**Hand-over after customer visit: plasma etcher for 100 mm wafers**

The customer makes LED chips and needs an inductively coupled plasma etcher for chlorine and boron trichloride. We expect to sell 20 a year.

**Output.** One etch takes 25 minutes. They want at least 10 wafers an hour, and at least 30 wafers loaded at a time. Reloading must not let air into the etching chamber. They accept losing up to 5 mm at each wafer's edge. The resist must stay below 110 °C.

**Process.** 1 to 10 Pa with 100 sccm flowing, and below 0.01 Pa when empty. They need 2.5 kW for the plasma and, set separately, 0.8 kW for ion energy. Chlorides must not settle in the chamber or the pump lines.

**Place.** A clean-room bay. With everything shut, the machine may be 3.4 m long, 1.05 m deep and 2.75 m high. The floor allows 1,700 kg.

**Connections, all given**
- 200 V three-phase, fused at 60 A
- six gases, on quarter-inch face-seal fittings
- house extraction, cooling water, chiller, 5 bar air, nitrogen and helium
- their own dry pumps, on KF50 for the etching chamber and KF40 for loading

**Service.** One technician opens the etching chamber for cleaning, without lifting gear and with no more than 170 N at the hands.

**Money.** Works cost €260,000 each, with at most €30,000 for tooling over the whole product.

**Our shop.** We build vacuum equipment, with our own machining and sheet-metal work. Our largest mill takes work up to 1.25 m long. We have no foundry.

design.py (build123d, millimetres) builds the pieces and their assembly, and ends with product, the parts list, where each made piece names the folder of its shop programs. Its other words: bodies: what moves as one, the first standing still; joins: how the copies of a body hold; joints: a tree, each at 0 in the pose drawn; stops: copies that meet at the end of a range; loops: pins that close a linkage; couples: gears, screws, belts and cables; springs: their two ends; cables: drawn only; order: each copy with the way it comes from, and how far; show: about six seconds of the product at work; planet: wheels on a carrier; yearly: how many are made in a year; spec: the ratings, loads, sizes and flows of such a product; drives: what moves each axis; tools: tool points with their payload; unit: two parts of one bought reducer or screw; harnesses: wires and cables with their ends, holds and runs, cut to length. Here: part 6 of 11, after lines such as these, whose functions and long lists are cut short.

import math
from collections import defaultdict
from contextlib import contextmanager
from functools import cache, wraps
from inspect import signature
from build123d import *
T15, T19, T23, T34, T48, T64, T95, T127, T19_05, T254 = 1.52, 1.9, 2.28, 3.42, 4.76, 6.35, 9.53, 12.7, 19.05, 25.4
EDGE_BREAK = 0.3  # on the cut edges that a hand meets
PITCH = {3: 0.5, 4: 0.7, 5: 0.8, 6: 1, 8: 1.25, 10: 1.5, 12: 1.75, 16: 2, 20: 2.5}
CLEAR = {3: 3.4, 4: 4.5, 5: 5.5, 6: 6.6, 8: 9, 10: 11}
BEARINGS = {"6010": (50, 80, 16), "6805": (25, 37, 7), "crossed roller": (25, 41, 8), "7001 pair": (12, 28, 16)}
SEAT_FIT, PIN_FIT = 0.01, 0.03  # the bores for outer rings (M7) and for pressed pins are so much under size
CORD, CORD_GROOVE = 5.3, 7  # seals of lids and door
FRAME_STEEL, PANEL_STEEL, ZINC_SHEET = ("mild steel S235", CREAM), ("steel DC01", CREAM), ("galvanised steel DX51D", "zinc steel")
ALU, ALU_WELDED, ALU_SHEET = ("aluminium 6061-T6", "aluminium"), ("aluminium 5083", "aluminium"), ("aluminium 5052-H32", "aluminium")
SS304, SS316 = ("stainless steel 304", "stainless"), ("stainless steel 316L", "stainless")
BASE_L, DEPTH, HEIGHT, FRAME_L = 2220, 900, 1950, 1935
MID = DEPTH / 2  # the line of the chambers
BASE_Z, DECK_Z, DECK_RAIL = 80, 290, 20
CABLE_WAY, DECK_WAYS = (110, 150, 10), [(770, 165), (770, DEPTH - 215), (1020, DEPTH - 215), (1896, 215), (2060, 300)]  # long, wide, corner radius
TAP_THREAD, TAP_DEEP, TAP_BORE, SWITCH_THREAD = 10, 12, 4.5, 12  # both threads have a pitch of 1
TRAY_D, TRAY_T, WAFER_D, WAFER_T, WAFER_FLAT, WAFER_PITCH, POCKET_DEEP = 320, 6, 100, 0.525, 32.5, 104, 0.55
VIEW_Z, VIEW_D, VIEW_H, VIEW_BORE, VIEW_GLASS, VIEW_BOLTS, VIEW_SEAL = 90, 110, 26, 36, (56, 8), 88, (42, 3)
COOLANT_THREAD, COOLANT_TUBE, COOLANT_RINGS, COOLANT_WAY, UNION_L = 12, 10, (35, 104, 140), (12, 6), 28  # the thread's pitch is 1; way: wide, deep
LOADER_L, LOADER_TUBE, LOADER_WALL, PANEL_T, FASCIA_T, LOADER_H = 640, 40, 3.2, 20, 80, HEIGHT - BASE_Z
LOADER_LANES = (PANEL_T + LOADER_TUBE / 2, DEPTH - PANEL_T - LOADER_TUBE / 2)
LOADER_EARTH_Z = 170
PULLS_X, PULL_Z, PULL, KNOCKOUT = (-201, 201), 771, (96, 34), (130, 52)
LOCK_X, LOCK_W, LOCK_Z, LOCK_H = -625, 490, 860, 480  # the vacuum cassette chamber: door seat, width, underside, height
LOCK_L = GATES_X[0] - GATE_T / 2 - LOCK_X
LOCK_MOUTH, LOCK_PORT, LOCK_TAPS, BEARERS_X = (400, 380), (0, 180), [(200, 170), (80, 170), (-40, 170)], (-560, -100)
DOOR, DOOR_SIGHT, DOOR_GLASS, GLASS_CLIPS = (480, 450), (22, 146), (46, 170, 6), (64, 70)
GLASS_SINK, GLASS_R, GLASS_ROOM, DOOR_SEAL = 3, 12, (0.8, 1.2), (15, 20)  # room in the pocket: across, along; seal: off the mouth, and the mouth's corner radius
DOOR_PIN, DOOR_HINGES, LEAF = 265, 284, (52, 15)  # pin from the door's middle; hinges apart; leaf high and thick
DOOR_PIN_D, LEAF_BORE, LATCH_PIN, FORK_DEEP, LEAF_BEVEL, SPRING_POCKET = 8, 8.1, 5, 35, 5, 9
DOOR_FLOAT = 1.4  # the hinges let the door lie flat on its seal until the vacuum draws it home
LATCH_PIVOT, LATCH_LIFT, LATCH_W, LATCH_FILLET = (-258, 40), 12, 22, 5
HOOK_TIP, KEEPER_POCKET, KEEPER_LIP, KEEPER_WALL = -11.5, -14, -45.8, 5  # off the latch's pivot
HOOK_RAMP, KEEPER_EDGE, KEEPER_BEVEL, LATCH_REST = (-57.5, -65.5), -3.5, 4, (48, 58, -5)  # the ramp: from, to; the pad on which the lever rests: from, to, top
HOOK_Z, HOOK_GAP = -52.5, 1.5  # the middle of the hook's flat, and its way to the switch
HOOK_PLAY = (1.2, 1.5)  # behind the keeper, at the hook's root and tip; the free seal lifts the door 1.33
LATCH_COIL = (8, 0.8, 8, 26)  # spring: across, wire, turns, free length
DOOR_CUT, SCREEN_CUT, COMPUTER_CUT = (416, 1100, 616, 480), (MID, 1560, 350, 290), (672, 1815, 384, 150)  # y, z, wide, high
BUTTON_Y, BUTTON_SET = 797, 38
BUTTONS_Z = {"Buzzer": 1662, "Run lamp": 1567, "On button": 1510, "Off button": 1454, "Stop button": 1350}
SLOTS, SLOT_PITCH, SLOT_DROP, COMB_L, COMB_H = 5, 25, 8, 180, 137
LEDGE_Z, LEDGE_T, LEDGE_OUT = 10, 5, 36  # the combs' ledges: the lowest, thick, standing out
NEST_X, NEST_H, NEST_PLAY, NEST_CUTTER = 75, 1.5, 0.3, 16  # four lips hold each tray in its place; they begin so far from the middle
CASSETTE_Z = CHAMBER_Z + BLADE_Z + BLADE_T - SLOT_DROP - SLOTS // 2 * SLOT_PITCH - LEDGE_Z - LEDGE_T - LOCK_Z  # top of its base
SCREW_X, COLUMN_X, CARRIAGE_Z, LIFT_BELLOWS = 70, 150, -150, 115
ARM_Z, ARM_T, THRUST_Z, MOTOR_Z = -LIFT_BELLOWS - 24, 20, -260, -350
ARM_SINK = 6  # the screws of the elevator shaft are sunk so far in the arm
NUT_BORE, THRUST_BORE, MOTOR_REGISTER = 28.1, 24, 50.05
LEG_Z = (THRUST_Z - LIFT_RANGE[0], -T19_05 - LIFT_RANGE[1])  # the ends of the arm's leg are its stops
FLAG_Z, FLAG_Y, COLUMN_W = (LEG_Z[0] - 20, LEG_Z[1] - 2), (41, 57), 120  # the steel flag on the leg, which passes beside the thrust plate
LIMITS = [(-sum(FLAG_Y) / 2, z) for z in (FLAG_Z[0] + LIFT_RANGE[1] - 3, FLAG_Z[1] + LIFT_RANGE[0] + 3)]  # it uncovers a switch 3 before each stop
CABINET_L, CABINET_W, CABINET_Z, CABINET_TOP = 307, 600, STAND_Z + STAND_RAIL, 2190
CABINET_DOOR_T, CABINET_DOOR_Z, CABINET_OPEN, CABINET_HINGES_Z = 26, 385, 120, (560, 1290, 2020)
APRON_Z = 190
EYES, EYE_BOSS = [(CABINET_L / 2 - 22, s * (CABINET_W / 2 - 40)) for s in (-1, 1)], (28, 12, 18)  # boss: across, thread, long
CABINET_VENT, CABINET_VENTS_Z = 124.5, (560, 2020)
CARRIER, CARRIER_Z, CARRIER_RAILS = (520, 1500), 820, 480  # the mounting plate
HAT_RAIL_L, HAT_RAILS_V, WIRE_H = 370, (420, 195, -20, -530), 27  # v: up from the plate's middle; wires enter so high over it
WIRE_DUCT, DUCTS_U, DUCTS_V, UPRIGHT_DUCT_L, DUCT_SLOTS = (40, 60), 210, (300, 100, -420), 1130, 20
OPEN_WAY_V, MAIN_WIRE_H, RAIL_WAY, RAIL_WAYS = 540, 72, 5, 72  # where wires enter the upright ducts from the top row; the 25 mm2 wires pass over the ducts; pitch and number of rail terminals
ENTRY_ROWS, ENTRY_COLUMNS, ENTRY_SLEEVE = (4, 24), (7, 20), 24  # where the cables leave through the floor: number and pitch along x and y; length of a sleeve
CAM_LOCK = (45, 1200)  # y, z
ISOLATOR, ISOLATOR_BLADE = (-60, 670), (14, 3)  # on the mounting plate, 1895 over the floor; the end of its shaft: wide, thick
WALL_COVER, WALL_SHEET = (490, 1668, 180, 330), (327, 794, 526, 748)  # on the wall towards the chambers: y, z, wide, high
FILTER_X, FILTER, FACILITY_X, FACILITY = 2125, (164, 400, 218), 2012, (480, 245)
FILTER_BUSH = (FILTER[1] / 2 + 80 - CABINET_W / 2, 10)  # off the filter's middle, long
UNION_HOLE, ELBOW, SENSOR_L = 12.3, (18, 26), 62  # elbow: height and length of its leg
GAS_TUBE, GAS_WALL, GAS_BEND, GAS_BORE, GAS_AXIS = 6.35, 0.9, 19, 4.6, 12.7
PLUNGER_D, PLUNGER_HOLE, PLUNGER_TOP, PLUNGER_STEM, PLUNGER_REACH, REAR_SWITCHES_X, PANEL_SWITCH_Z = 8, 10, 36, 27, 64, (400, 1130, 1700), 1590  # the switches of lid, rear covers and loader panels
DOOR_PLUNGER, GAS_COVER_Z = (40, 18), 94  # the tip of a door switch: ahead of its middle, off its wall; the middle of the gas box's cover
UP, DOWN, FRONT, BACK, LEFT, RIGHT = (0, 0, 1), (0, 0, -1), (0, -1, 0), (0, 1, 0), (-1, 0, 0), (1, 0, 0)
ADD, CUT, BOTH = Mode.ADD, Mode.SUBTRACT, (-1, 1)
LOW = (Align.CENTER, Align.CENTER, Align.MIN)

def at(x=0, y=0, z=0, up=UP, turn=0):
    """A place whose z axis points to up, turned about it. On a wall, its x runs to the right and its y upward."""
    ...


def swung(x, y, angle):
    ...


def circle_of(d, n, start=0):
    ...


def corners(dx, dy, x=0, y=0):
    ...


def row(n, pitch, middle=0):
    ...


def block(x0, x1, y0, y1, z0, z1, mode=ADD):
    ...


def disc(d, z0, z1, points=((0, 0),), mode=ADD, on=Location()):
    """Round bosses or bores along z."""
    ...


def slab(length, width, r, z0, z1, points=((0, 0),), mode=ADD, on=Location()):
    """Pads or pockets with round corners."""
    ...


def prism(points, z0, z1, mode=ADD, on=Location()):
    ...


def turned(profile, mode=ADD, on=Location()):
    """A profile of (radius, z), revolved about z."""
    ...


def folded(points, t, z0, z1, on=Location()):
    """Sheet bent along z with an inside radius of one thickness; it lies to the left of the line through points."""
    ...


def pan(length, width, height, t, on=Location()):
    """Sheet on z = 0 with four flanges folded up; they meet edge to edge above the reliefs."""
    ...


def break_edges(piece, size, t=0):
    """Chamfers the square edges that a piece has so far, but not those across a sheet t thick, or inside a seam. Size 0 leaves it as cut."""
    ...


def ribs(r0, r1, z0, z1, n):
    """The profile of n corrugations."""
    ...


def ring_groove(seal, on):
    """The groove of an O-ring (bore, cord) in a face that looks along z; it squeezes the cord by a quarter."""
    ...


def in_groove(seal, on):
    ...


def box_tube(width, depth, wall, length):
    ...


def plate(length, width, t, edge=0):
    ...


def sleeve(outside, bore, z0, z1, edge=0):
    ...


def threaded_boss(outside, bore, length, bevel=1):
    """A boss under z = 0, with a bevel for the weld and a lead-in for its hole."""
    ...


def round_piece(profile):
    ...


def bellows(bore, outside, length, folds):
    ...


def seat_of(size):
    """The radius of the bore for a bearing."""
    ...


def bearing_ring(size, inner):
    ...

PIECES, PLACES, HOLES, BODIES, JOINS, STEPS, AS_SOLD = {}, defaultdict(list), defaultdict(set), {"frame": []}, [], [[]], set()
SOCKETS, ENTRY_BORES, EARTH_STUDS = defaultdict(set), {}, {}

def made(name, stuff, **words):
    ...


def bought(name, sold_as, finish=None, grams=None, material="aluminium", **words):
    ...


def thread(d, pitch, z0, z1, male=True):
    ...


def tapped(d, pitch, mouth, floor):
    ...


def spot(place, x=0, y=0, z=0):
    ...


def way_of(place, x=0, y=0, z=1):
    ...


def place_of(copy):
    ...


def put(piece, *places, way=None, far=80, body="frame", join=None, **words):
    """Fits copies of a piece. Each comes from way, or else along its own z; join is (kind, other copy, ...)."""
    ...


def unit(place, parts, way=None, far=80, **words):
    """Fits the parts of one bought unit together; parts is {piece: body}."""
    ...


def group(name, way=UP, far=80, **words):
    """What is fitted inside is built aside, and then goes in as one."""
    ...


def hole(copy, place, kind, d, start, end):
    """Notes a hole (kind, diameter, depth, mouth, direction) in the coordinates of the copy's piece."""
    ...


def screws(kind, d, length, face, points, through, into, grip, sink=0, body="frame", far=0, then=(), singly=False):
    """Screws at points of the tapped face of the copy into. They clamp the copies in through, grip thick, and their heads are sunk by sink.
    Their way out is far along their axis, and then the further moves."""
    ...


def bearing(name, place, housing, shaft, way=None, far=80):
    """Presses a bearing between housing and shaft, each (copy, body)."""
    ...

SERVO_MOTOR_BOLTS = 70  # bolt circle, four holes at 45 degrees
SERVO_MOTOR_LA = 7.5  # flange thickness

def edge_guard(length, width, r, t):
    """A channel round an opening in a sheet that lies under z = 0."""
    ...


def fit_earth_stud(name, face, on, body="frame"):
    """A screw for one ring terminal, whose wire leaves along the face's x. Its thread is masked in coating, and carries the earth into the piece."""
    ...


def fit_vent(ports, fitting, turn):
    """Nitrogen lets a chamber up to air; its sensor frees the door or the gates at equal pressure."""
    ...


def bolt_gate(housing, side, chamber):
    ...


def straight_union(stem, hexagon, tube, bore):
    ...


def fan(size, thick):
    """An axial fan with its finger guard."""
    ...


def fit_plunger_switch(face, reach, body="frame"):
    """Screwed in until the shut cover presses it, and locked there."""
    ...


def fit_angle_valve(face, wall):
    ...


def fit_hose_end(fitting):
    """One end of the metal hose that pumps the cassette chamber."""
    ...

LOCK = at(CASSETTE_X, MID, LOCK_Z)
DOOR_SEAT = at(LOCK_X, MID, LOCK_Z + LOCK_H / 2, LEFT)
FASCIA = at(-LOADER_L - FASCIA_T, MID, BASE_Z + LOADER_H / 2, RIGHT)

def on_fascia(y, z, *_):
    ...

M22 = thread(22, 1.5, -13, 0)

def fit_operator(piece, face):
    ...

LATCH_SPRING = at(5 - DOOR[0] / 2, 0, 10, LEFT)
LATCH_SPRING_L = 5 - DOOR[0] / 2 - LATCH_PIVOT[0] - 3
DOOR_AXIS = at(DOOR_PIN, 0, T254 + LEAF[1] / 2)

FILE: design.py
@made("Door hinge leaf", SS304)
def make_door_hinge_leaf():
    with BuildPart() as leaf:
        block(-62, 35, -LEAF[0] / 2, LEAF[0] / 2, -LEAF[1] / 2, LEAF[1] / 2)
        chamfer(leaf.edges().filter_by(Axis.Y).group_by(Axis.Z)[-1], LEAF_BEVEL)
        with BuildSketch(Plane.XZ):
            SlotCenterPoint((0, -DOOR_FLOAT / 2), (0, 0), LEAF_BORE)
        extrude(amount=LEAF[0] / 2, both=True, mode=CUT)
    return leaf.part


@bought("Door pin", "ISO2338 8x80")
def make_door_pin():
    return sleeve(DOOR_PIN_D, 0, 0, 80)


@made("Latch base", SS304)
def make_latch_base():
    """Drawn about the pivot, which runs along y. Its pad stops the lever, so that the hook stands the same with the door open as shut."""
    low, half = T254 - LATCH_PIVOT[1], LATCH_W / 2 + 0.1
    stop = 3 / math.cos(math.radians(LATCH_LIFT)) - low * math.tan(math.radians(LATCH_LIFT))
    with BuildPart() as base:
        slab(82, 56, 5, low, low + 5, [(33, 0)])
        block(-8, 20, -16, 16, low, 7)
        block(*LATCH_REST[:2], -8, 8, low, LATCH_REST[2])
        block(-8, 20, -half, half, low + 5, 7, CUT)
        block(-8, stop, -half, half, low, 7, CUT)
        disc(5, low, 7, [(stop, s * (half - 2.5)) for s in BOTH], CUT)  # corner reliefs
        disc(LATCH_PIN - PIN_FIT, -16, 16, mode=CUT, on=at(up=BACK))
    return base.part


HOOK_THROAT = [(-3, KEEPER_LIP - HOOK_PLAY[0]), (-4, KEEPER_LIP - HOOK_PLAY[0]), (HOOK_TIP, KEEPER_LIP - HOOK_PLAY[1])]  # from its root to its tip


@made("Latch lever", ("stainless steel 304", "chrome"))
def make_latch_lever():
    """Its hook only keeps the door lying on the seal, with 100 N. As drawn the vacuum has taken the door further in, and the hook is free."""
    neck, knee, under, over = hollows = (-3, -9), (3, LATCH_REST[2]), (80, 8), (56, 6)
    with BuildPart() as lever:
        prism([(-6, 6), (-6, -6), neck, *HOOK_THROAT, (HOOK_TIP, HOOK_RAMP[0]), (-2.5, HOOK_RAMP[1]), (-1.5, HOOK_RAMP[1]), (3, -44), knee, (60, LATCH_REST[2]),
               under, (148, 8), (148, 15), (76, 15), over], -LATCH_W / 2, LATCH_W / 2, on=at(up=FRONT))
        fillet([lever.edges().filter_by(Axis.Y).sort_by_distance((x, 0, z))[0] for x, z in hollows], LATCH_FILLET)
        disc(LATCH_PIN + 0.1, -16, 16, mode=CUT, on=at(up=BACK))
    return lever.part


LATCH_SWITCH = at(KEEPER_POCKET, 0, HOOK_Z, LEFT)


@made("Latch keeper", SS304, threads=[tapped(SWITCH_THREAD, 1, spot(LATCH_SWITCH), spot(LATCH_SWITCH, z=KEEPER_WALL))])
def make_latch_keeper():
    """The hook's nose lands on its bevel, which turns the lever aside."""
    side, half, face = -LOCK_W / 2 - LATCH_PIVOT[0], LATCH_W / 2 + 3.5, -LATCH_PIVOT[1]
    with BuildPart() as keeper:
        block(KEEPER_POCKET - KEEPER_WALL, side, -28, 28, face - 25, face)
        prism([(KEEPER_EDGE, face - 25), (side, face - 25), (side, face), (KEEPER_EDGE - KEEPER_BEVEL, face), (KEEPER_EDGE, face - KEEPER_BEVEL)], -half, half, CUT, at(up=FRONT))
        slab(2 * half, 40, 3.5, KEEPER_POCKET, side, [(0, KEEPER_LIP - 20)], CUT, at(up=RIGHT))
        disc(SWITCH_THREAD, 0, KEEPER_WALL, mode=CUT, on=LATCH_SWITCH)
    return keeper.part


SWITCH_L = 62


@bought("Proximity switch", "inductive safety switch, barrel M12 x 1 x 62, flush, two monitored outputs, PL d, sure on within 4 on mild steel and off beyond 6, 24 V", "nickel", 35, "brass C360",
        threads=thread(SWITCH_THREAD, 1, 0, SWITCH_L - 6))
def make_proximity_switch():
    """At the load door it sees the hook only when that has fallen in behind the keeper: across 1.5, of the 2.8 that it is sure to reach on stainless steel."""
    return round_piece([(0, 0), (6, 0), (6, SWITCH_L - 6), (4.5, SWITCH_L - 6), (3.5, SWITCH_L), (0, SWITCH_L)])


def fit_proximity_switch(face, nut):
    put("Proximity switch", face, far=nut + 2)
    put("Union nut", face * Pos(0, 0, nut), far=SWITCH_L - nut + 2)


@bought("Latch pin", "ISO2338 5x32")
def make_latch_pin():
    return sleeve(LATCH_PIN, 0, 0, 32)


@made("Latch spring", SS304)
def make_latch_spring():
    return sleeve(LATCH_COIL[0], LATCH_COIL[0] - 2 * LATCH_COIL[1], 0, LATCH_SPRING_L)


COMB_Y = TRAY_D / 2 + 1.5
LEDGES_Z = [LEDGE_Z + LEDGE_T + k * SLOT_PITCH for k in range(SLOTS)]  # their tops
NEST_OUT = COMB_Y - math.sqrt((TRAY_D / 2 + NEST_PLAY) ** 2 - NEST_X ** 2)


@made("Cassette base", ALU)
def make_cassette_base():
    return plate(COMB_L, 2 * (COMB_Y + 12), T95)


@made("Cassette top", ALU)
def make_cassette_top():
    with BuildPart() as top:
        Box(COMB_L, 2 * (COMB_Y + 12), T48, align=LOW)
        slab(110, 260, 20, 0, T48, mode=CUT)
    return top.part


@made("Cassette comb", ALU)
def make_cassette_comb():
    with BuildPart() as comb:
        block(-COMB_L / 2, COMB_L / 2, 0, 12, 0, COMB_H)
        for z in LEDGES_Z:
            block(-COMB_L / 2, COMB_L / 2, -LEDGE_OUT, 0, z - LEDGE_T, z)
            block(-COMB_L / 2, COMB_L / 2, -NEST_OUT, 0, z, z + NEST_H)
        with BuildSketch(Plane.XZ):  # the round ends lead the tray in between the lips
            with Locations(*[(0, z + NEST_CUTTER / 2) for z in LEDGES_Z]):
                SlotCenterToCenter(2 * NEST_X, NEST_CUTTER)
        extrude(amount=LEDGE_OUT, mode=CUT)
    return comb.part


@made("Elevator head", ALU)
def make_elevator_head():
    return plate(120, 130, T19_05)


@made("Elevator column", ALU, threads=[tapped(SWITCH_THREAD, 1, (u, z, 0), (u, z, -T19_05)) for u, z in LIMITS])
def make_elevator_column():
    with BuildPart() as column:
        block(-COLUMN_W / 2, COLUMN_W / 2, MOTOR_Z, -T19_05, -T19_05, 0)
        disc(SWITCH_THREAD, -T19_05, 0, LIMITS, CUT)
    return column.part


LEG_X, LEG_T, ARM_HALF, FLAG_GAP = COLUMN_X - 30, 15, 32, 2  # the leg's back, on the carriage


@made("Elevator arm", ALU)
def make_elevator_arm():
    with BuildPart() as arm:
        block(LEG_X - LEG_T, LEG_X, -ARM_HALF, ARM_HALF, *LEG_Z)
        block(-35, LEG_X, -ARM_HALF, ARM_HALF, ARM_Z - ARM_T, ARM_Z)
        disc(NUT_BORE, ARM_Z - ARM_T, ARM_Z, [(SCREW_X, 0)], CUT)
    return arm.part


@made("Limit flag", ZINC_SHEET)
def make_limit_flag():
    """It covers the whole face of each limit switch at 2, of the 4 that they are sure to reach on mild steel."""
    with BuildPart() as flag:
        folded([(LEG_X - LEG_T - 1, ARM_HALF), (LEG_X, ARM_HALF), (LEG_X, FLAG_Y[1])], T15, LEG_Z[0] + 2, FLAG_Z[1])
        block(LEG_X - T15, LEG_X, *FLAG_Y, *FLAG_Z)
    return flag.part


def screw_plate(t):
    block(-35, COLUMN_X - SCREW_X, -40, 40, -t, 0)


@made("Thrust plate", ALU)
def make_thrust_plate():
    with BuildPart() as thrust:
        screw_plate(T19_05)
        disc(2 * seat_of("7001 pair"), -BEARINGS["7001 pair"][2], 0, mode=CUT)
        disc(THRUST_BORE, -T19_05, 0, mode=CUT)
    return thrust.part


@made("Bearing cover", SS304)
def make_bearing_cover():
    """It holds the screw down against the pull of the vacuum."""
    return sleeve(52, THRUST_BORE, 0, T23)


@made("Motor plate", ALU)
def make_motor_plate():
    with BuildPart() as seat:
        screw_plate(T127)
        disc(MOTOR_REGISTER, -T127, 0, mode=CUT)
    return seat.part


@made("Elevator shaft", SS304)
def make_elevator_shaft():
    """Its foot closes the bellows and holds the vacuum, so the threads in it are blind."""
    return round_piece([(0, 0), (31, 0), (31, 12), (12.5, 12), (12.5, CASSETTE_Z - T95 - ARM_Z), (0, CASSETTE_Z - T95 - ARM_Z)])


@made("Bellows flange", SS304)
def make_bellows_flange():
    with BuildPart() as flange:
        turned([(14, -12), (45, -12), (45, 0), (14, 0)])
        ring_groove(VIEW_SEAL, at())
    return flange.part


@bought("Elevator bellows", "edge-welded bellows 39 x 59, stroke 120", "stainless", 160, "stainless steel 316", flexible=True)
def make_elevator_bellows():
    return bellows(39, 59, LIFT_BELLOWS, 20)


RAIL, BALL_SCREW = "profile rail and carriage 20, standard, 220 long, 17.8 kN", "ball screw and nut 16 x 5, thread 220 long, 13.5 kN"


@bought("Elevator rail", RAIL, "bright steel", 490, "bearing steel 100Cr6")
def make_elevator_rail():
    with BuildPart() as rail:
        block(-10, 10, -100, 120, 0, 17.5)
        for s in BOTH:
            block(s * 7.3, s * 10, -100, 120, 8, 13, CUT)
    return rail.part


@bought("Elevator carriage", RAIL, "grey steel", 300, "bearing steel 100Cr6")
def make_elevator_carriage():
    with BuildPart() as carriage:
        block(-22, 22, -38.75, 38.75, 4.6, 30)
        for x, z0, z1 in ((10.05, 0, 8.05), (7.35, 8, 13), (10.05, 12.95, 17.55)):
            block(-x, x, -40, 40, z0, z1, CUT)
    return carriage.part


@bought("Ball screw", BALL_SCREW, "bright steel", 370, "bearing steel 100Cr6", threads=thread(12, 1, -36, -16))
def make_ball_screw():
    return round_piece([(0, -51), (5, -51), (5, -36), (6, -36), (6, 0), (8, 0), (8, 220), (0, 220)])


@bought("Ball nut", BALL_SCREW, "grey steel", 220, "bearing steel 100Cr6")
def make_ball_nut():
    seat = ARM_Z - ARM_T - THRUST_Z
    with BuildPart() as nut:
        turned([(8.2, seat - 10), (24, seat - 10), (24, seat), (14, seat), (14, seat + 40), (8.2, seat + 40)])
        block(-24, 24, -20, 20, seat - 10, seat + 40, Mode.INTERSECT)
    return nut.part


@bought("Thrust bearing outer ring", "angular contact bearing pair 7001, back to back", "bright steel", 30, "bearing steel 100Cr6")
def make_thrust_bearing_outer_ring():
    return bearing_ring("7001 pair", False)


@bought("Thrust bearing inner ring", "angular contact bearing pair 7001, back to back", "bright steel", 14, "bearing steel 100Cr6")
def make_thrust_bearing_inner_ring():
    return bearing_ring("7001 pair", True)


@bought("Lock nut", "precision lock nut M12 x 1", "blackened steel", 14, "steel C45", threads=thread(12, 1, 0, 10, False))
def make_lock_nut():
    return round_piece([(6, 0), (8.4, 0), (8.4, 4), (11, 4), (11, 10), (6, 10)])


@bought("Coupling", "bellows coupling 32 x 40, bores 10 and 14, clamp hubs", "aluminium", 60)
def make_coupling():
    with BuildPart() as coupling:
        turned([(7, 0), (16, 0), (16, 13), *ribs(13, 15, 13, 27, 3), (16, 27), (16, 40), (5, 40), (5, 20), (7, 20)])
        block(-2.5, 2.5, 0, 9.3, 0, 20, CUT)  # keyway
    return coupling.part


def build_elevator(floor):
    face, back, thrust = LOCK * at(COLUMN_X, up=LEFT), LOCK * at(COLUMN_X, up=RIGHT), LOCK * at(SCREW_X, 0, THRUST_Z)
    with group("elevator", DOWN, 120):
        column = put("Elevator column", face)
        rail = put("Elevator rail", face * Pos(0, CARRIAGE_Z))
        screws("Cap", 5, 20, face, [(0, z) for z in row(4, 60, CARRIAGE_Z + 10)], [rail], column, 9, 8.5)
        carriage = put("Elevator carriage", face * Pos(0, CARRIAGE_Z), way=UP, far=200, body="elevator")
        arm = put("Elevator arm", LOCK, way=LEFT, body="elevator")
        screws("Cap", 5, 20, face * Pos(0, CARRIAGE_Z, 30), corners(32, 36), [arm], carriage, 15, body="elevator")
        flag = put("Limit flag", LOCK, way=BACK, body="elevator")
        screws("Button", 4, 8, LOCK * at(LEG_X - 9, ARM_HALF, CARRIAGE_Z, BACK), [(0, z) for z in row(2, 80)], [flag], arm, T15, body="elevator")
        spindle, nut = unit(thrust, {"Ball screw": "elevator screw", "Ball nut": "elevator"}, DOWN, 200)
        screws("Cap", 5, 20, LOCK * at(SCREW_X, 0, ARM_Z - ARM_T, DOWN), circle_of(38, 4, 45), [nut], arm, 10, body="elevator")
        with group("thrust bearing", DOWN):
            seat = put("Thrust plate", thrust)
            bearing("Thrust bearing", thrust * Pos(0, 0, -16), (seat, "frame"), (spindle, "elevator screw"))
            screws("Button", 4, 12, thrust, circle_of(40, 3), [put("Bearing cover", thrust)], seat, T23)
        screws("Cap", 6, 22, back, [(y, THRUST_Z - T19_05 / 2) for y in row(2, 56)], [column], seat, T19_05 - 8, 8)
        put("Lock nut", thrust * at(z=-16, up=DOWN), body="elevator screw")
        put("Coupling", LOCK * at(SCREW_X, 0, MOTOR_Z + 13), way=DOWN, body="elevator screw", join=("clamp", spindle, "Servo motor shaft-1"))
        under = LOCK * at(SCREW_X, 0, MOTOR_Z, DOWN)
        seat = put("Motor plate", under)
        screws("Cap", 6, 22, back, [(y, MOTOR_Z + T127 / 2) for y in row(2, 56)], [column], seat, T19_05 - 8, 8)
        motor = unit(LOCK * at(SCREW_X, 0, MOTOR_Z), {"Servo motor housing": "frame", "Servo motor shaft": "elevator screw"}, DOWN)[0]
        for x, y in circle_of(SERVO_MOTOR_BOLTS, 4, 45):
            screws("Cap", 5, 20, under, [(x, y)], [motor], seat, SERVO_MOTOR_LA, then=[way_of(under, x, y, 0)])
        with group("elevator shaft"):
            flange = put("Bellows flange", LOCK)
            put("Elevator bellows", LOCK * at(z=ARM_Z + 12), way=DOWN, join=("weld", flange))
            shaft = put("Elevator shaft", LOCK * at(z=ARM_Z), way=DOWN, far=240, body="elevator")
        screws("Cap", 5, 20, LOCK * at(z=ARM_Z, up=DOWN), circle_of(44, 3), [arm], shaft, ARM_T - ARM_SINK, ARM_SINK, "elevator")
        top = LOCK * at(COLUMN_X - 20, 0, -T19_05)
        head = put("Elevator head", top)
        screws("Cap", 8, 30, top, [(20 + T19_05 / 2, y) for y in row(2, 70)], [head], column, T19_05 - 9, 9)
        for u, z in LIMITS:
            fit_proximity_switch(face * at(u, z, COLUMN_X - LEG_X - FLAG_GAP, DOWN), COLUMN_X - LEG_X - FLAG_GAP + T19_05)
        put("Viewport seal", in_groove(VIEW_SEAL, LOCK), far=100)
    under = LOCK * at(up=DOWN)
    for y in row(2, 110):
        screws("Cap", 8, 30, under, [(x, y) for x in row(2, 96, COLUMN_X - 20)], [head], floor, T19_05, then=[way_of(under, 0, y / 2, 0), way_of(under, z=500)])
    screws("Cap", 6, 22, LOCK * at(up=DOWN), [(x, y) for x, y in circle_of(76, 6) if abs(y) > 1], [flange], floor, 12)

    seat = LOCK * at(z=CASSETTE_Z)
    with group("cassette", LEFT, 450):
        base = put("Cassette base", seat * at(up=DOWN), body="elevator")
        combs = [put("Cassette comb", seat * Rot(0, 0, turn) * Pos(0, COMB_Y), body="elevator") for turn in (0, 180)]
        top = put("Cassette top", seat * Pos(0, 0, COMB_H), body="elevator")
        for comb in combs:
            screws("Button", 4, 12, place_of(comb) * at(0, 6, 0, DOWN), [(x, 0) for x in row(2, 130)], [base], comb, T95 - 4.5, 4.5, "elevator")
            screws("Button", 4, 12, place_of(comb) * at(0, 6, COMB_H), [(x, 0) for x in row(2, 130)], [top], comb, T48, body="elevator")
    screws("Button", 4, 12, seat * Pos(0, 0, -T95), circle_of(15, 3), [base], shaft, T95 - 4.5, 4.5, "elevator")
    put("Tray", *[seat * Pos(0, 0, z) for z in LEDGES_Z[SLOTS // 2 + 1:]], path=[[0, 0, SLOT_DROP], [-450, 0, 0]], body="elevator", join=("rests", *combs))


def build_door(front):
    outside, latch = DOOR_SEAT * Pos(0, 0, T254), DOOR_SEAT * at(LATCH_PIVOT[0], 0, LATCH_PIVOT[1])
    hinges = [DOOR_SEAT * DOOR_AXIS * Pos(0, y) for y in row(2, DOOR_HINGES)]
    put("Door seal", DOOR_SEAT * Pos(0, 0, -CORD / 4))
    for pin in hinges:
        fork = put("Door hinge block", pin, way=FRONT)
        screws("Cap", 6, 50, at(LOCK_X + T254 / 2, MID - LOCK_W / 2, pin.position.Z, FRONT), [(0, z) for z in row(2, 68)], [fork], front, 40)
    with group("door", LEFT):
        door = put("Door", DOOR_SEAT, body="door")
        put("Sight seal", outside * Pos(0, 0, -GLASS_SINK - CORD / 4), body="door")
        put("Door glass", outside, body="door")
        for x in row(2, GLASS_CLIPS[0]):
            for y in row(3, GLASS_CLIPS[1]):
                screws("Cap", 5, 20, outside, [(x, y)], [put("Glass clip", outside * Pos(x, y), body="door")], door, 5, 5, "door")
        for pin in hinges:
            screws("Cap", 6, 22, pin * Pos(-44, 0, -LEAF[1] / 2), [(0, y) for y in row(2, 32)], [put("Door hinge leaf", pin, body="door")], door, LEAF[1] - 6.5, 6.5, "door")
        base = put("Latch base", latch, body="door")
        screws("Button", 4, 12, outside, corners(34, 44, LATCH_PIVOT[0] + 46), [base], door, 5, body="door")
        put("Latch spring", DOOR_SEAT * LATCH_SPRING, body="door")
        put("Latch lever", latch, path=[[0, 12, 0], [-80, 0, 0]], body="latch")
        put("Latch pin", latch * at(0, -16, 0, BACK), body="door", join=("press", base))
    for k, pin in enumerate(hinges, 1):
        put("Door pin", pin * at(0, -40, 0, BACK), far=90, join=("press", f"Door hinge block-{k}"))
    keeper = put("Latch keeper", latch, way=BACK)
    screws("Cap", 6, 50, at(LOCK_X + T254 / 2, MID + LOCK_W / 2, latch.position.Z, BACK), [(0, z) for z in row(2, 42)], [keeper], front, KEEPER_WALL - KEEPER_POCKET - LOCK_W / 2 - LATCH_PIVOT[0])
    fit_proximity_switch(latch * at(HOOK_TIP - HOOK_GAP, 0, HOOK_Z, LEFT), HOOK_TIP - HOOK_GAP - KEEPER_POCKET + KEEPER_WALL)


def build_lock():
    middle = LOCK_X + LOCK_L / 2
    floor = put("Lock floor", LOCK)
    sides = [put("Lock side", at(middle, MID + s * (LOCK_W / 2 - T19_05), LOCK_Z + LOCK_H / 2, (0, s, 0)), join=("weld", floor)) for s in BOTH]
    roof = put("Lock roof", at(middle, MID, LOCK_Z + LOCK_H - T19_05), join=("weld", *sides))
    put("Lock back", at(LOCK_X + LOCK_L, MID, LOCK_Z, RIGHT), join=("weld", floor, roof, *sides))
    front = put("Lock front", DOOR_SEAT, join=("weld", floor, roof, *sides))
    build_elevator(floor)
    fit_hose_end(fit_angle_valve(LOCK * at(*LOCK_PORT, up=DOWN), floor))
    fit_vent([place_of(roof) * at(x, y, T19_05, turn=90) for x, y in LOCK_TAPS], "Swivel elbow", 180)
    build_door(front)

def build_loader():
    half, inside_tube = LOADER_TUBE / 2, (LOADER_WALL, LOADER_TUBE - LOADER_WALL)  # a screw clamps one wall, and its head passes the other
    lanes, ends, inner = LOADER_LANES, (half - LOADER_L, -half), PANEL_T + LOADER_TUBE
    shelf_z = COMPUTER_CUT[1] - COMPUTER_CUT[3] / 2 + 1
    levels = (BASE_Z + half, LOCK_Z - 3 * half, shelf_z - T23 - half, HEIGHT - T15 - half)
    with group("loader", LEFT, 200):
        posts, rails = {}, {}
        for y, way in zip(lanes, (FRONT, BACK)):
            with group(f"loader side {len(posts) // 2 + 1}", way):
                posts[0, y] = put("Loader post", at(ends[0], y, BASE_Z))
                for z in levels:
                    rails[y, z] = put("Loader side rail", at(ends[0] + half, y, z, RIGHT), join=("weld", posts[0, y]))
                posts[1, y] = put("Dock post", at(ends[1], y, BASE_Z), way=RIGHT, join=("weld", *[rails[y, z] for z in levels]))
            if way == FRONT:
                for k, piece in enumerate(("Loader post", "Dock post")):
                    put("Loader cross rail", *[at(ends[k], inner, z, BACK) for z in levels[::3]], join=("weld", piece + "-1", piece + "-2"))
        for y, s in zip(lanes, (1, -1)):
            for x in row(2, 460, -LOADER_L / 2):
                put("Foot pad", at(x, y + s * LOADER_TUBE, BASE_Z + 10, DOWN), join=("weld", rails[y, levels[0]]))
        shelf = put("Computer shelf", at(LOADER_TUBE + 205 - LOADER_L, MID, shelf_z - T23), way=FRONT, far=900, join=("weld", *[rails[y, levels[2]] for y in lanes]))
        put("Loader roof", at(-LOADER_L / 2, MID, HEIGHT - T15), join=("weld", *[rails[y, levels[3]] for y in lanes]))
        put("Levelling foot", *[at(pad.position.X, pad.position.Y) for pad in PLACES["Foot pad"][-4:]], way=DOWN)
        put("Loader bearer", at(BEARERS_X[1], PANEL_T, LOCK_Z - half, BACK), far=DEPTH)
        with group("cassette chamber", LEFT, 700):
            build_lock()
        put("Loader bearer", at(BEARERS_X[0], PANEL_T, LOCK_Z - half, BACK), far=DEPTH)
        for k, x in enumerate(BEARERS_X[::-1], 1):
            for y in lanes:
                screws("Button", 5, 8, at(x, y, LOCK_Z - LOADER_TUBE), [(0, 0)], [f"Loader bearer-{k}"], rails[y, levels[1]], *inside_tube)
            screws("Cap", 8, 14, at(x, MID, LOCK_Z, DOWN), [(0, y) for y in row(2, 420)], [f"Loader bearer-{k}"], "Lock floor-1", *inside_tube)
        computer = put("Computer", at(15 - LOADER_L - FASCIA_T, COMPUTER_CUT[0], shelf_z, LEFT), far=400)
        screws("Button", 4, 8, at(-470, COMPUTER_CUT[0], shelf_z, DOWN), corners(200, 240)[::3], [shelf], computer, T23)
        fit_device("Remote inputs", at(-330, 300, shelf_z - T23, DOWN), 120, shelf)
        for seat in (at(ends[1], inner, PANEL_SWITCH_Z, BACK), at(ends[1], DEPTH - inner, PANEL_SWITCH_Z, FRONT)):
            fit_plunger_switch(seat, LOADER_TUBE + PANEL_T - 2)  # pressed in by the side panel
    for k, boss in enumerate(PLACES["Weld boss"][:4]):
        screws("Cap", 8, 14, boss, [(0, 0)], [posts[1, lanes[k // 2]]], f"Weld boss-{k + 1}", *inside_tube)
    fit_earth_stud("loader", at(-LOADER_TUBE, lanes[1], LOADER_EARTH_Z, LEFT), posts[1, lanes[1]])
    bolt_gate("Gate body-2", -1, "Lock back-1")

    inside = FASCIA * Pos(0, 0, T19)
    with group("fascia", LEFT, 200):
        fascia = put("Fascia", FASCIA)
        screen = inside * Pos(*on_fascia(*SCREEN_CUT))
        for piece, window in (("Door reveal", inside * Pos(*on_fascia(*DOOR_CUT))), ("Screen reveal", screen)):
            put(piece, window, window * Rot(0, 0, 180), join=("weld", fascia))
        bracket = put("Screen bracket", screen, join=("weld", fascia))
        put("Button plate", inside * Pos(*on_fascia(BUTTON_Y, BUTTONS_Z["On button"])), join=("weld", fascia))
        tabs = {(y, z): put("Fascia tab", at(-LOADER_L, MID + s * (MID - T19 - 28), z, LEFT), way=RIGHT, join=("weld", fascia)) for y, s in zip(lanes, BOTH) for z in (400, 1600)}
        monitor = put("Monitor", at(*spot(screen, z=60), LEFT), way=DOWN, far=320)
        screws("Button", 4, 8, screen * Pos(0, 0, 60), corners(100, 100), [bracket], monitor, T15)  # VESA 100
        for piece, z in BUTTONS_Z.items():
            fit_operator(piece, at(BUTTON_SET - LOADER_L - FASCIA_T, BUTTON_Y, z, LEFT))
    for (y, z), tab in tabs.items():
        screws("Cap", 6, 10, at(-LOADER_L, y, z, RIGHT), [(0, 0)], [posts[0, y]], tab, *inside_tube)


def close_loader():
    half = LOADER_TUBE / 2
    for k, (side, way) in enumerate(((0, FRONT), (DEPTH, BACK)), 1):
        face = at(-LOADER_L / 2, side, BASE_Z + LOADER_H / 2, way)
        panel = put("Side panel", face * Rot(0, 180, 0), way=way)
        put("Recessed pull", *[at(x - LOADER_L / 2, side, PULL_Z, way) for x in PULLS_X], join=("snap", panel))
        for post, x in (("Loader post", half - LOADER_L), ("Dock post", -half)):
            for z in (BASE_Z + half, HEIGHT - half):
                knob = place_of(put("Panel knob", at(x, side, z, way)))
                hole(panel, knob, "clear", CLEAR[8], 0, T19)
                hole(f"{post}-{k}", knob, "tapped", 5, PANEL_T, PANEL_T + 10)


# ======================================================================== cabinet
CABINET = at(FRAME_L, 0, CABINET_Z)
CABINET_H = CABINET_TOP - CABINET_Z
CABINET_PIN = (FRAME_L + CABINET_L + 0.5, CABINET_W + 6)
CABINET_FACE = FRAME_L + CABINET_L + CABINET_DOOR_T
CARRIER_FACE = CABINET * at(2 * T23 + 20, CABINET_W / 2, CARRIER_Z, RIGHT)
HANDLE_SEAT = at(CABINET_FACE, *spot(CARRIER_FACE, *ISOLATOR)[1:], RIGHT)


@made("Cabinet shell", PANEL_STEEL)
def make_cabinet_shell():
    x, y, (middle, level, wide, high) = CABINET_L, CABINET_W, WALL_COVER
    with BuildPart() as shell:
        folded([(x, y - 25), (x, y), (0, y), (0, 0), (x, 0), (x, 25)], T23, T34, CABINET_H - T34)
        slab(wide - 50, high - 50, 10, -T23, 0, mode=CUT, on=at(0, middle, level - CABINET_Z, LEFT))  # spare cable way
    return shell.part


def wall_plate(wide, high):
    with BuildPart() as sheet:
        slab(wide, high, 15, 0, T15)
    return sheet.part


@made("Wall cover", PANEL_STEEL)
def make_wall_cover():
    return wall_plate(*WALL_COVER[2:])


@made("Wall sheet", PANEL_STEEL)
def make_wall_sheet():
    return wall_plate(*WALL_SHEET[2:])


@made("Cabinet floor", PANEL_STEEL)
def make_cabinet_floor(edge=EDGE_BREAK):
    with BuildPart() as floor:
        slab(CABINET_L, CABINET_W, 2 * T23, 0, T34)
        slab(*CABLE_WAY, 0, T34, [(DECK_WAYS[-1][0] - FRAME_L - CABINET_L / 2, 0)], CUT)
        break_edges(floor, edge, T34)
    return floor.part


@bought("Cable entry", "membrane grommet plate 110 x 150, 28 places, with a strain relief sleeve for each cable", "grey rubber", 45, "rubber EPDM", flexible=True)
def make_cable_entry():
    rim = edge_guard(*CABLE_WAY, T34)
    with BuildPart() as entry:
        add(rim)
        slab(*CABLE_WAY, 0, 1.5)
        for way, bore in ENTRY_BORES.items():
            disc(bore + 3, -ENTRY_SLEEVE, 0, [way])
            disc(bore, -ENTRY_SLEEVE, 1.5, [way], CUT)
    return entry.part


@made("Cabinet roof", PANEL_STEEL)
def make_cabinet_roof(edge=EDGE_BREAK):
    with BuildPart() as roof:
        slab(CABINET_L, CABINET_W, 2 * T23, 0, T34)
        break_edges(roof, edge, T34)
        disc(EYE_BOSS[1] + 1, 0, T34, EYES, CUT)
        disc(50, 0, T34, [(FILTER_X - FRAME_L - CABINET_L / 2, 0)], CUT)  # mains
    return roof.part


@made("Eye boss", FRAME_STEEL, threads=thread(EYE_BOSS[1], PITCH[EYE_BOSS[1]], 0, -EYE_BOSS[2], False))
def make_eye_boss():
    return threaded_boss(*EYE_BOSS)


@bought("Eye bolt", "eye bolt DIN580 M12, 340 kg, steel C15E, zinc-plated", "zinc steel", 180, "zinc steel", threads=thread(12, 1.75, -20.5, 0))
def make_eye_bolt():
    with BuildPart() as eye:
        turned([(0, -20.5), (6, -20.5), (6, 0), (15, 0), (15, 6), (10, 10), (0, 10)])
        with Locations(at(z=27, up=FRONT)):
            Torus(21, 6)
    return eye.part


@made("Plate rail", FRAME_STEEL)
def make_plate_rail():
    return box_tube(20, 30, 2.5, CARRIER[1])


@made("Mounting plate", ZINC_SHEET)
def make_mounting_plate():
    return plate(*CARRIER, T23)


@made("Cabinet door", PANEL_STEEL)
def make_cabinet_door(edge=EDGE_BREAK):
    middle = (CABINET_TOP + CABINET_DOOR_Z) / 2
    with BuildPart() as door:
        pan(CABINET_W, CABINET_TOP - CABINET_DOOR_Z, CABINET_DOOR_T, T19)
        break_edges(door, edge, T19)
        disc(22.3, 0, T19, [(CABINET_W / 2 - y, z - middle) for y, z in (CAM_LOCK, spot(HANDLE_SEAT)[1:])], CUT)
        slab(CABINET_VENT, CABINET_VENT, 1, 0, T19, [(0, z - middle) for z in CABINET_VENTS_Z], CUT)
    return door.part


def latches(across, wide, t):
    """Two sprung latches on a case that is pushed through a sheet under z = 0."""
    for s in BOTH:
        block(-wide / 2 - 1, wide / 2 + 1, s * (across / 2 - 2.2), s * across / 2, -17, -0.5, CUT)
        prism([(s * (across / 2 + v), z) for v, z in ((-1, -17), (0, -17), (0, -8), (0.7, -t - 0.05), (0, -t - 0.05), (0, -1), (-1, -1))], -wide / 2, wide / 2, on=at(up=RIGHT))


@bought("Filter fan", "cabinet filter fan, cut-out 124, 55 m3/h, 200 V 19 W", "#d6d4c6 plastic", 1000, "ABS V0")
def make_filter_fan():
    blower = fan(120, 38)
    with BuildPart() as grille:
        Box(148.5, 148.5, 16, align=LOW)
        chamfer(grille.edges().group_by(Axis.Z)[-1], 6)
        slab(CABINET_VENT - 0.4, CABINET_VENT - 0.4, 1, -37, 0)
        slab(112, 112, 20, -37, 10, mode=CUT)
        slab(105, 6, 1, 10, 16, [(0, y) for y in row(8, 12)], CUT)  # louvres
        latches(CABINET_VENT - 0.4, 30, T19)
        add(at(z=-37, up=DOWN) * blower)
    return grille.part


@bought("Door switch", "door interlock switch with plunger, 2 NC, 24 V", "black plastic", 70, "PA6")
def make_door_switch():
    (tip, high), case = DOOR_PLUNGER, device(24, 44, 30)
    with BuildPart() as switch:
        add(case)
        turned([(0, 12), (7, 12), (7, 24), (4, 24), (4, tip - 1), (3, tip), (0, tip)], on=at(z=high, up=RIGHT))
    return switch.part


DOOR_HINGE, DOOR_LOCK = "stop hinge 60 x 48, opens 120 degrees", "quarter-turn cabinet lock with slotted insert and long tongue, 22 mm"


@bought("Cabinet hinge", DOOR_HINGE, "chrome", 50, "stainless steel 304")
def make_cabinet_hinge():
    with BuildPart() as leaf:
        block(-24, -6.2, 3, 6, -30, 30)
        prism([(0, 6), (-12, 6), (-12, -6), swung(12, 3, -CABINET_OPEN), swung(0, 3, -CABINET_OPEN)], -10, 10)  # with the stop lug
        disc(11, -10, 10)
        disc(6, -30, 30)
    return leaf.part


@bought("Cabinet hinge leaf", DOOR_HINGE, "chrome", 45, "stainless steel 304")
def make_cabinet_hinge_leaf():
    with BuildPart() as leaf:
        block(0, 24, 3, 6, -30, 30)
        disc(11, -30, 30)
        disc(13, -10.1, 10.1, mode=CUT)
        disc(6.1, -30, 30, mode=CUT)
    return leaf.part


@bought("Lock housing", DOOR_LOCK, "chrome", 40, "zinc", threads=M22)
def make_lock_housing():
    return round_piece([(6.05, -13), (11, -13), (11, 0), (15, 0), (14, 5), (6.05, 5)])


@bought("Lock insert", DOOR_LOCK, "chrome", 30, "zinc")
def make_lock_insert():
    with BuildPart() as insert:
        disc(12, -CABINET_DOOR_T - T23 - 0.1, 9)
        disc(20, 5.1, 9)
        block(-1, 1, -10, 10, 6.5, 9, CUT)
    return insert.part


@bought("Lock tongue", DOOR_LOCK, "zinc steel", 25, "zinc")
def make_lock_tongue():
    behind = -CABINET_DOOR_T - T23 - 0.1
    with BuildPart() as tongue:
        slab(44, 18, 6, behind - 3, behind, [(-13, 0)])
        turned([(6, behind), (9, behind), (9, -13.1), (6, -13.1)])
    return tongue.part


@made("Cable apron", PANEL_STEEL)
def make_cable_apron(edge=EDGE_BREAK):
    with BuildPart() as apron:
        folded([(0, 15), (38, 15), (38, CABINET_W - 15), (0, CABINET_W - 15)], T15, 0, CABINET_DOOR_Z - 4 - APRON_Z)
        break_edges(apron, edge, T15)
    return apron.part


@made("Facility panel", PANEL_STEEL)
def make_facility_panel(edge=EDGE_BREAK):
    y = FACILITY[0] / 2
    with BuildPart() as panel:
        folded([(-15, -y), (0, -y), (0, y), (-15, y)], T23, 0, FACILITY[1])
        break_edges(panel, edge, T23)
        disc(UNION_HOLE, -5, 5, FACILITY_PORTS, CUT, at(up=LEFT))
    return panel.part


FACILITY_PORTS = [(u, z) for u in row(3, 130) for z in (70, 160)]
UNION = thread(COOLANT_THREAD, 1, -8, 0)


@bought("Union nut", "ISO4035 M12x1")
def make_union_nut():
    with BuildPart() as nut:
        prism(circle_of(20.78, 6), 0, 6)
        disc(12, 0, 6, mode=CUT)
    return nut.part


def fit_union(piece, face, t, nut="Union nut", turn=0, far=15):
    put(piece, face, far=far)
    put(nut, face * at(z=-t, up=DOWN, turn=turn), far=far)


def swivel_fitting(sides):
    """It takes the nut's place behind a bulkhead fitting; its legs swivel."""
    high, leg = ELBOW
    with BuildPart() as fitting:
        prism(circle_of(19.6, 6), 0, 9)
        disc(17, 9, high + 9)
        for side in sides:
            turned([(0, 0), (8, 0), (8, leg - 3), (6, leg - 3), (6, leg - 1.5), (7.5, leg - 1.5), (7.5, leg), (0, leg)], on=at(z=high, up=side))
        disc(12, 0, 10, mode=CUT)
        disc(9, 0, high + 5, mode=CUT)
        for side in sides:
            disc(8, 0, leg, mode=CUT, on=at(z=high, up=side))
    return fitting.part


UNION_SOCKET = thread(12, 1, 0, 10, False)


@bought("Swivel elbow", "push-in swivel elbow 10, female M12 x 1", "nickel", 38, "brass C360", threads=UNION_SOCKET)
def make_swivel_elbow():
    return swivel_fitting([RIGHT])


@bought("Swivel tee", "push-in swivel tee 10, female M12 x 1", "nickel", 52, "brass C360", threads=UNION_SOCKET)
def make_swivel_tee():
    return swivel_fitting([LEFT, RIGHT])


@bought("Bulkhead fitting", "straight tube fitting 10, stem M12 x 1 with EPDM O-ring", "stainless", 50, "stainless steel 316", threads=UNION)
def make_bulkhead_fitting():
    """Each coolant line has one at both ends. On a panel its thread takes sealant."""
    return straight_union(COOLANT_THREAD, 25.4, COOLANT_TUBE, 8)


@bought("Gas bulkhead", "straight tube fitting 6.35, stem M12 x 1", "stainless", 45, "stainless steel 316L", threads=UNION)
def make_gas_bulkhead():
    return straight_union(COOLANT_THREAD, 21.9, GAS_TUBE, TAP_BORE)


@bought("Mains filter", "three-phase mains filter with terminal box and output leads 25 mm2, 200 V 80 A", "#b9bfd8 paint", 14000, "steel DC01")
def make_mains_filter():
    length, width, high = FILTER
    with BuildPart() as box:
        slab(length, width, 4, 0, high)
        block(-length / 2, length / 2, -width / 2 - 20, width / 2 + 20, 0, 3)
        slab(90, width - 30, 4, high, high + 14, [(20, 0)])
        block(length / 2 - 28, length / 2 - 20, -width / 2 - 4, width / 2 + 4, 3, high)
        disc(46, -FILTER_BUSH[1], 0, [(0, FILTER_BUSH[0])])  # the leads' bush passes the cabinet's roof
    return box.part


def device(width, high, deep, ways=0):
    """An electrical unit with two ears for the mounting plate; ways: its poles or modules."""
    with BuildPart() as case:
        slab(width, high, 3, 0, deep)
        slab(min(width, 40), high + 32, 3, 0, 3)
        for x in row(ways - 1, width / max(ways, 1)):
            block(x - 0.5, x + 0.5, -high / 2, high / 2, deep - 4, deep, CUT)
    return case.part


def fit_device(piece, face, high, on, far=100, body="frame"):
    screws("Button", 4, 8, face, [(0, s * (high / 2 + 9)) for s in BOTH], [put(piece, face, body=body)], on, 3, body=body, far=far)


def wire_entries(pitch, ways, high, size):
    with Locations(*[(x, s * high / 2, WIRE_H) for x in row(ways, pitch) for s in BOTH]):
        Box(size, 2, size, mode=CUT)


@bought("Main breaker", "moulded-case earth leakage breaker and isolator 3-pole 60 A 25 kA, with tap-off terminals, rotary drive and shaft for a door handle", "dark grey plastic", 1250, "BMC")
def make_main_breaker():
    high, door = SWITCHGEAR["Main breaker"][2], CABINET_FACE - CARRIER_FACE.position.X
    with BuildPart() as case:
        slab(76, high, 2, 0, 62)
        slab(76, 76, 4, 62, 112)  # rotary drive
        disc(24, 112, 130)
        block(-4, 4, -4, 4, 130, door - 30)
        slab(*ISOLATOR_BLADE, 1, door - 36, door - 16)
        disc(11, 40, 62, [(x, y) for x in row(3, 25) for y in row(2, high - 15)], CUT)  # terminal screws
        wire_entries(25, 3, high, 14)
    return case.part


@bought("Isolator handle", "door-coupling rotary handle 66 x 66, 22 mm, for three padlocks, locks the door while on", "black plastic", 110, "PA6", threads=M22)
def make_isolator_handle():
    wide, thick = ISOLATOR_BLADE
    with BuildPart() as handle:
        slab(66, 66, 5, 0, 5)
        turned([(0, -27), (9, -27), (9, -13), (11, -13), (11, 5), (28, 5), (28, 14), (26, 16), (0, 16)])
        slab(14, 58, 5, 16, 36)
        disc(8, -7, 7, [(v, 26) for v in row(3, 14)], CUT, at(up=RIGHT))
        slab(2 * wide, thick + 0.6, 1, -27, -14, mode=CUT)  # the fork that takes the shaft's blade
    return handle.part


@bought("Hat rail", "top-hat rail 35 x 7.5, EN 60715, 370 long", "zinc steel", 125, "zinc steel")
def make_hat_rail():
    half = [(13.5, 0), (13.5, 6.5), (17.5, 6.5), (17.5, 7.5), (12.5, 7.5), (12.5, 1)]
    with BuildPart() as rail:
        prism(half + [(-y, z) for y, z in half[::-1]], -HAT_RAIL_L / 2, HAT_RAIL_L / 2, on=at(up=RIGHT))
    return rail.part


def rail_case(name, width, deep, nose, shoulder, ways, modules=1):
    """A case that snaps onto a 35 x 7.5 top-hat rail, with a row of terminals above and below."""
    high, pitch = SWITCHGEAR[name][2], width / ways
    half = [(17.6, 7.5), (17.6, 6.45), (17, 6.45), (18, 2), (high / 2, 2), (high / 2, shoulder), (nose / 2, shoulder), (nose / 2, deep)]
    prism(half + [(-y, z) for y, z in half[::-1]], -width / 2, width / 2, on=at(up=RIGHT))
    block(-width / 2, width / 2, -20, -18.8, 2, 20, CUT)  # the latch springs back here
    disc(min(0.6 * pitch, 0.3 * (high - nose)), shoulder - 4, shoulder, [(x, y) for x in row(ways, pitch) for y in row(2, (high + nose) / 2)], CUT)
    wire_entries(pitch, ways, high, min(0.6 * pitch, 9))
    if modules > 1:
        with Locations(*[(x, 0, deep) for x in row(modules - 1, width / modules)]):
            Box(0.6, nose, 2, mode=CUT)


def circuit_breakers(name, n):
    """Two-pole breakers side by side."""
    with BuildPart() as case:
        rail_case(name, 35.6 * n, 75.5, 45, 51.5, 2 * n, n)
        slab(30, 7, 2, 75.5, 84, [(x, 6) for x in row(n, 35.6)])  # toggles
        if n > 1:
            block(-90, -30, 24, SWITCHGEAR[name][2] / 2, 51.5, MAIN_WIRE_H + 10)  # feed terminals of the busbar
    return case.part


@bought("Control breaker", "circuit breaker 2-pole C6 400 V", "white plastic", 135, "PA6-GF30 V0")
def make_control_breaker():
    return circuit_breakers("Control breaker", 1)


@bought("Branch breakers", "row of 10 circuit breakers 2-pole C2 to C32 400 V, with three-phase comb busbar and feed terminals 25 mm2", "white plastic", 1500, "PA6-GF30 V0")
def make_branch_breakers():
    return circuit_breakers("Branch breakers", 10)


@bought("Surge protector", "surge protector type 2 4-pole 40 kA", "light grey plastic", 420, "PA6-GF30 V0")
def make_surge_protector():
    with BuildPart() as case:
        rail_case("Surge protector", 72, 73, 45, 51.5, 4, 4)
        slab(10, 5, 1, 72, 73, [(x, 12) for x in row(4, 18)], CUT)  # flags
    return case.part


@bought("Main contactor", "safety contactor with mirror contacts, three poles, 65 A, coil 24 V DC", "grey plastic", 900, "PA6-GF30 V0")
def make_main_contactor():
    with BuildPart() as case:
        rail_case("Main contactor", 60, 137, 68, 98, 3)
        slab(24, 10, 1, 133, 137, mode=CUT)  # position flag
    return case.part


@bought("Safety relay", "safety relay with two independent zones, two channels each, 24 V", "yellow plastic", 250, "PA6-GF30 V0")
def make_safety_relay():
    """Its second zone is the load door's: unlatched, that takes the torque off the elevator, whose brake falls in, and the 24 V off the valve of the cassette gate."""
    with BuildPart() as case:
        rail_case("Safety relay", 45, 120, 60, 95, 9)
        disc(3, 120, 121, [(0, y) for y in row(3, 10)])  # lamps
    return case.part


@bought("Control supply", "rail power supply 200 V to 24 V 20 A 480 W, with four outputs fused at 6 A", "aluminium", 1100)
def make_control_supply():
    with BuildPart() as case:
        rail_case("Control supply", 85, 135, 100, 122, 8)
        slab(3, 60, 1, 133, 135, [(x, 0) for x in row(9, 8)], CUT)  # vents
    return case.part


@bought("Controller", "PLC with CPU, bus master, 32 in, 32 out and analogue module, 24 V 30 W", "dark grey plastic", 1300, "PC V0")
def make_controller():
    with BuildPart() as case:
        rail_case("Controller", 250, 78, 50, 55, 30, 5)
        slab(36, 5, 1, 77, 78, [(x, 14) for x in row(5, 50)], CUT)  # lamps
    return case.part


@bought("Interface relays", "row of 16 interface relays 24 V 6 A", "#3a6fb0 plastic", 520, "PA6-GF30 V0")
def make_interface_relays():
    with BuildPart() as case:
        rail_case("Interface relays", 100, 88, 36, 60, 16, 16)
    return case.part


@bought("Terminal rail", "row of rail terminals 2.5 and 10 mm2, 360 long, with earth and fuse terminals, jumpers and end stops", "grey plastic", 620, "PA6-GF30 V0")
def make_terminal_rail():
    with BuildPart() as case:
        rail_case("Terminal rail", RAIL_WAYS * RAIL_WAY, 50, 24, 39, RAIL_WAYS, RAIL_WAYS // 2)
    return case.part


@bought("Servo drive", "servo drive 0.4 kW, 200 V, 2.8 A, two inputs for safe torque off, 40 x 168 x 170", "dark grey plastic", 1000, "PC-ABS V0")
def make_servo_drive():
    high = SWITCHGEAR["Servo drive"][2]
    case = device(40, high, 170)
    with BuildPart() as drive:
        add(case)
        with Locations(*[(x, 0, 22) for x in row(4, 5, 6)]):
            Box(2.5, high, 30, mode=CUT)  # between the fins
        slab(32, 16, 1, 169, 170, [(0, 54)], CUT)  # display
        slab(12, 15, 1, 166, 170, [(8, y) for y in row(4, 23, -10)], CUT)  # bus, signals and encoder
        slab(12, 84, 1, 165, 170, [(-8, -10)], CUT)  # power and motor
    return drive.part


@bought("Control transformer", "control transformer 200 V to 100 V, 500 VA, with covered terminals and a 5 A fuse in its output", "#4a4f55 paint", 7500, "electrical steel M400-50A")
def make_control_transformer():
    high = SWITCHGEAR["Control transformer"][2]
    with BuildPart() as transformer:
        slab(150, high, 4, 0, 3)
        block(-75, 75, -26, 26, 3, 128)  # core
        slab(98, 104, 18, 28, 103)  # windings
        block(-40, 40, -high / 2, 14 - high / 2, 3, 40)  # terminals
        disc(7, 36, 40, [(x, 7 - high / 2) for x in row(4, 20)], CUT)
        disc(10, -30, 30, corners(125, 100, 0, 65), on=at(up=FRONT))  # tie bolts
    return transformer.part


@bought("Earth bar", "earth terminal bar, brass, 6 ways, 35 mm2", "brass", 310, "brass C360")
def make_earth_bar():
    high = SWITCHGEAR["Earth bar"][2]
    with BuildPart() as bar:
        prism([(-82, 0), (-62, 0), (-62, 20), (62, 20), (62, 0), (82, 0), (82, 3), (65, 3), (65, 34), (-65, 34), (-65, 3), (-82, 3)], -high / 2, high / 2, on=at(up=FRONT))
        disc(9, 34, 38, [(x, 0) for x in row(6, 20)])  # clamping screws
        wire_entries(20, 6, high, 8)
    return bar.part


# Across and up from the middle of the mounting plate, and the height between the two rows of terminals
SWITCHGEAR = {"Main breaker": (*ISOLATOR, 130), "Earth bar": (100, 670, 14),
              "Surge protector": (-140, HAT_RAILS_V[0], 90), "Main contactor": (-60, HAT_RAILS_V[0], 114), "Control breaker": (0, HAT_RAILS_V[0], 85),
              "Control supply": (80, HAT_RAILS_V[0], 125), "Safety relay": (155, HAT_RAILS_V[0], 100), "Branch breakers": (0, HAT_RAILS_V[1], 85),
              "Controller": (-55, HAT_RAILS_V[2], 100), "Interface relays": (130, HAT_RAILS_V[2], 80),
              "Servo drive": (-130, -260, 136), "Control transformer": (70, -260, 130), "Terminal rail": (0, HAT_RAILS_V[3], 50)}
LEVEL_DUCT_L = 2 * DUCTS_U - WIRE_DUCT[0] - 4
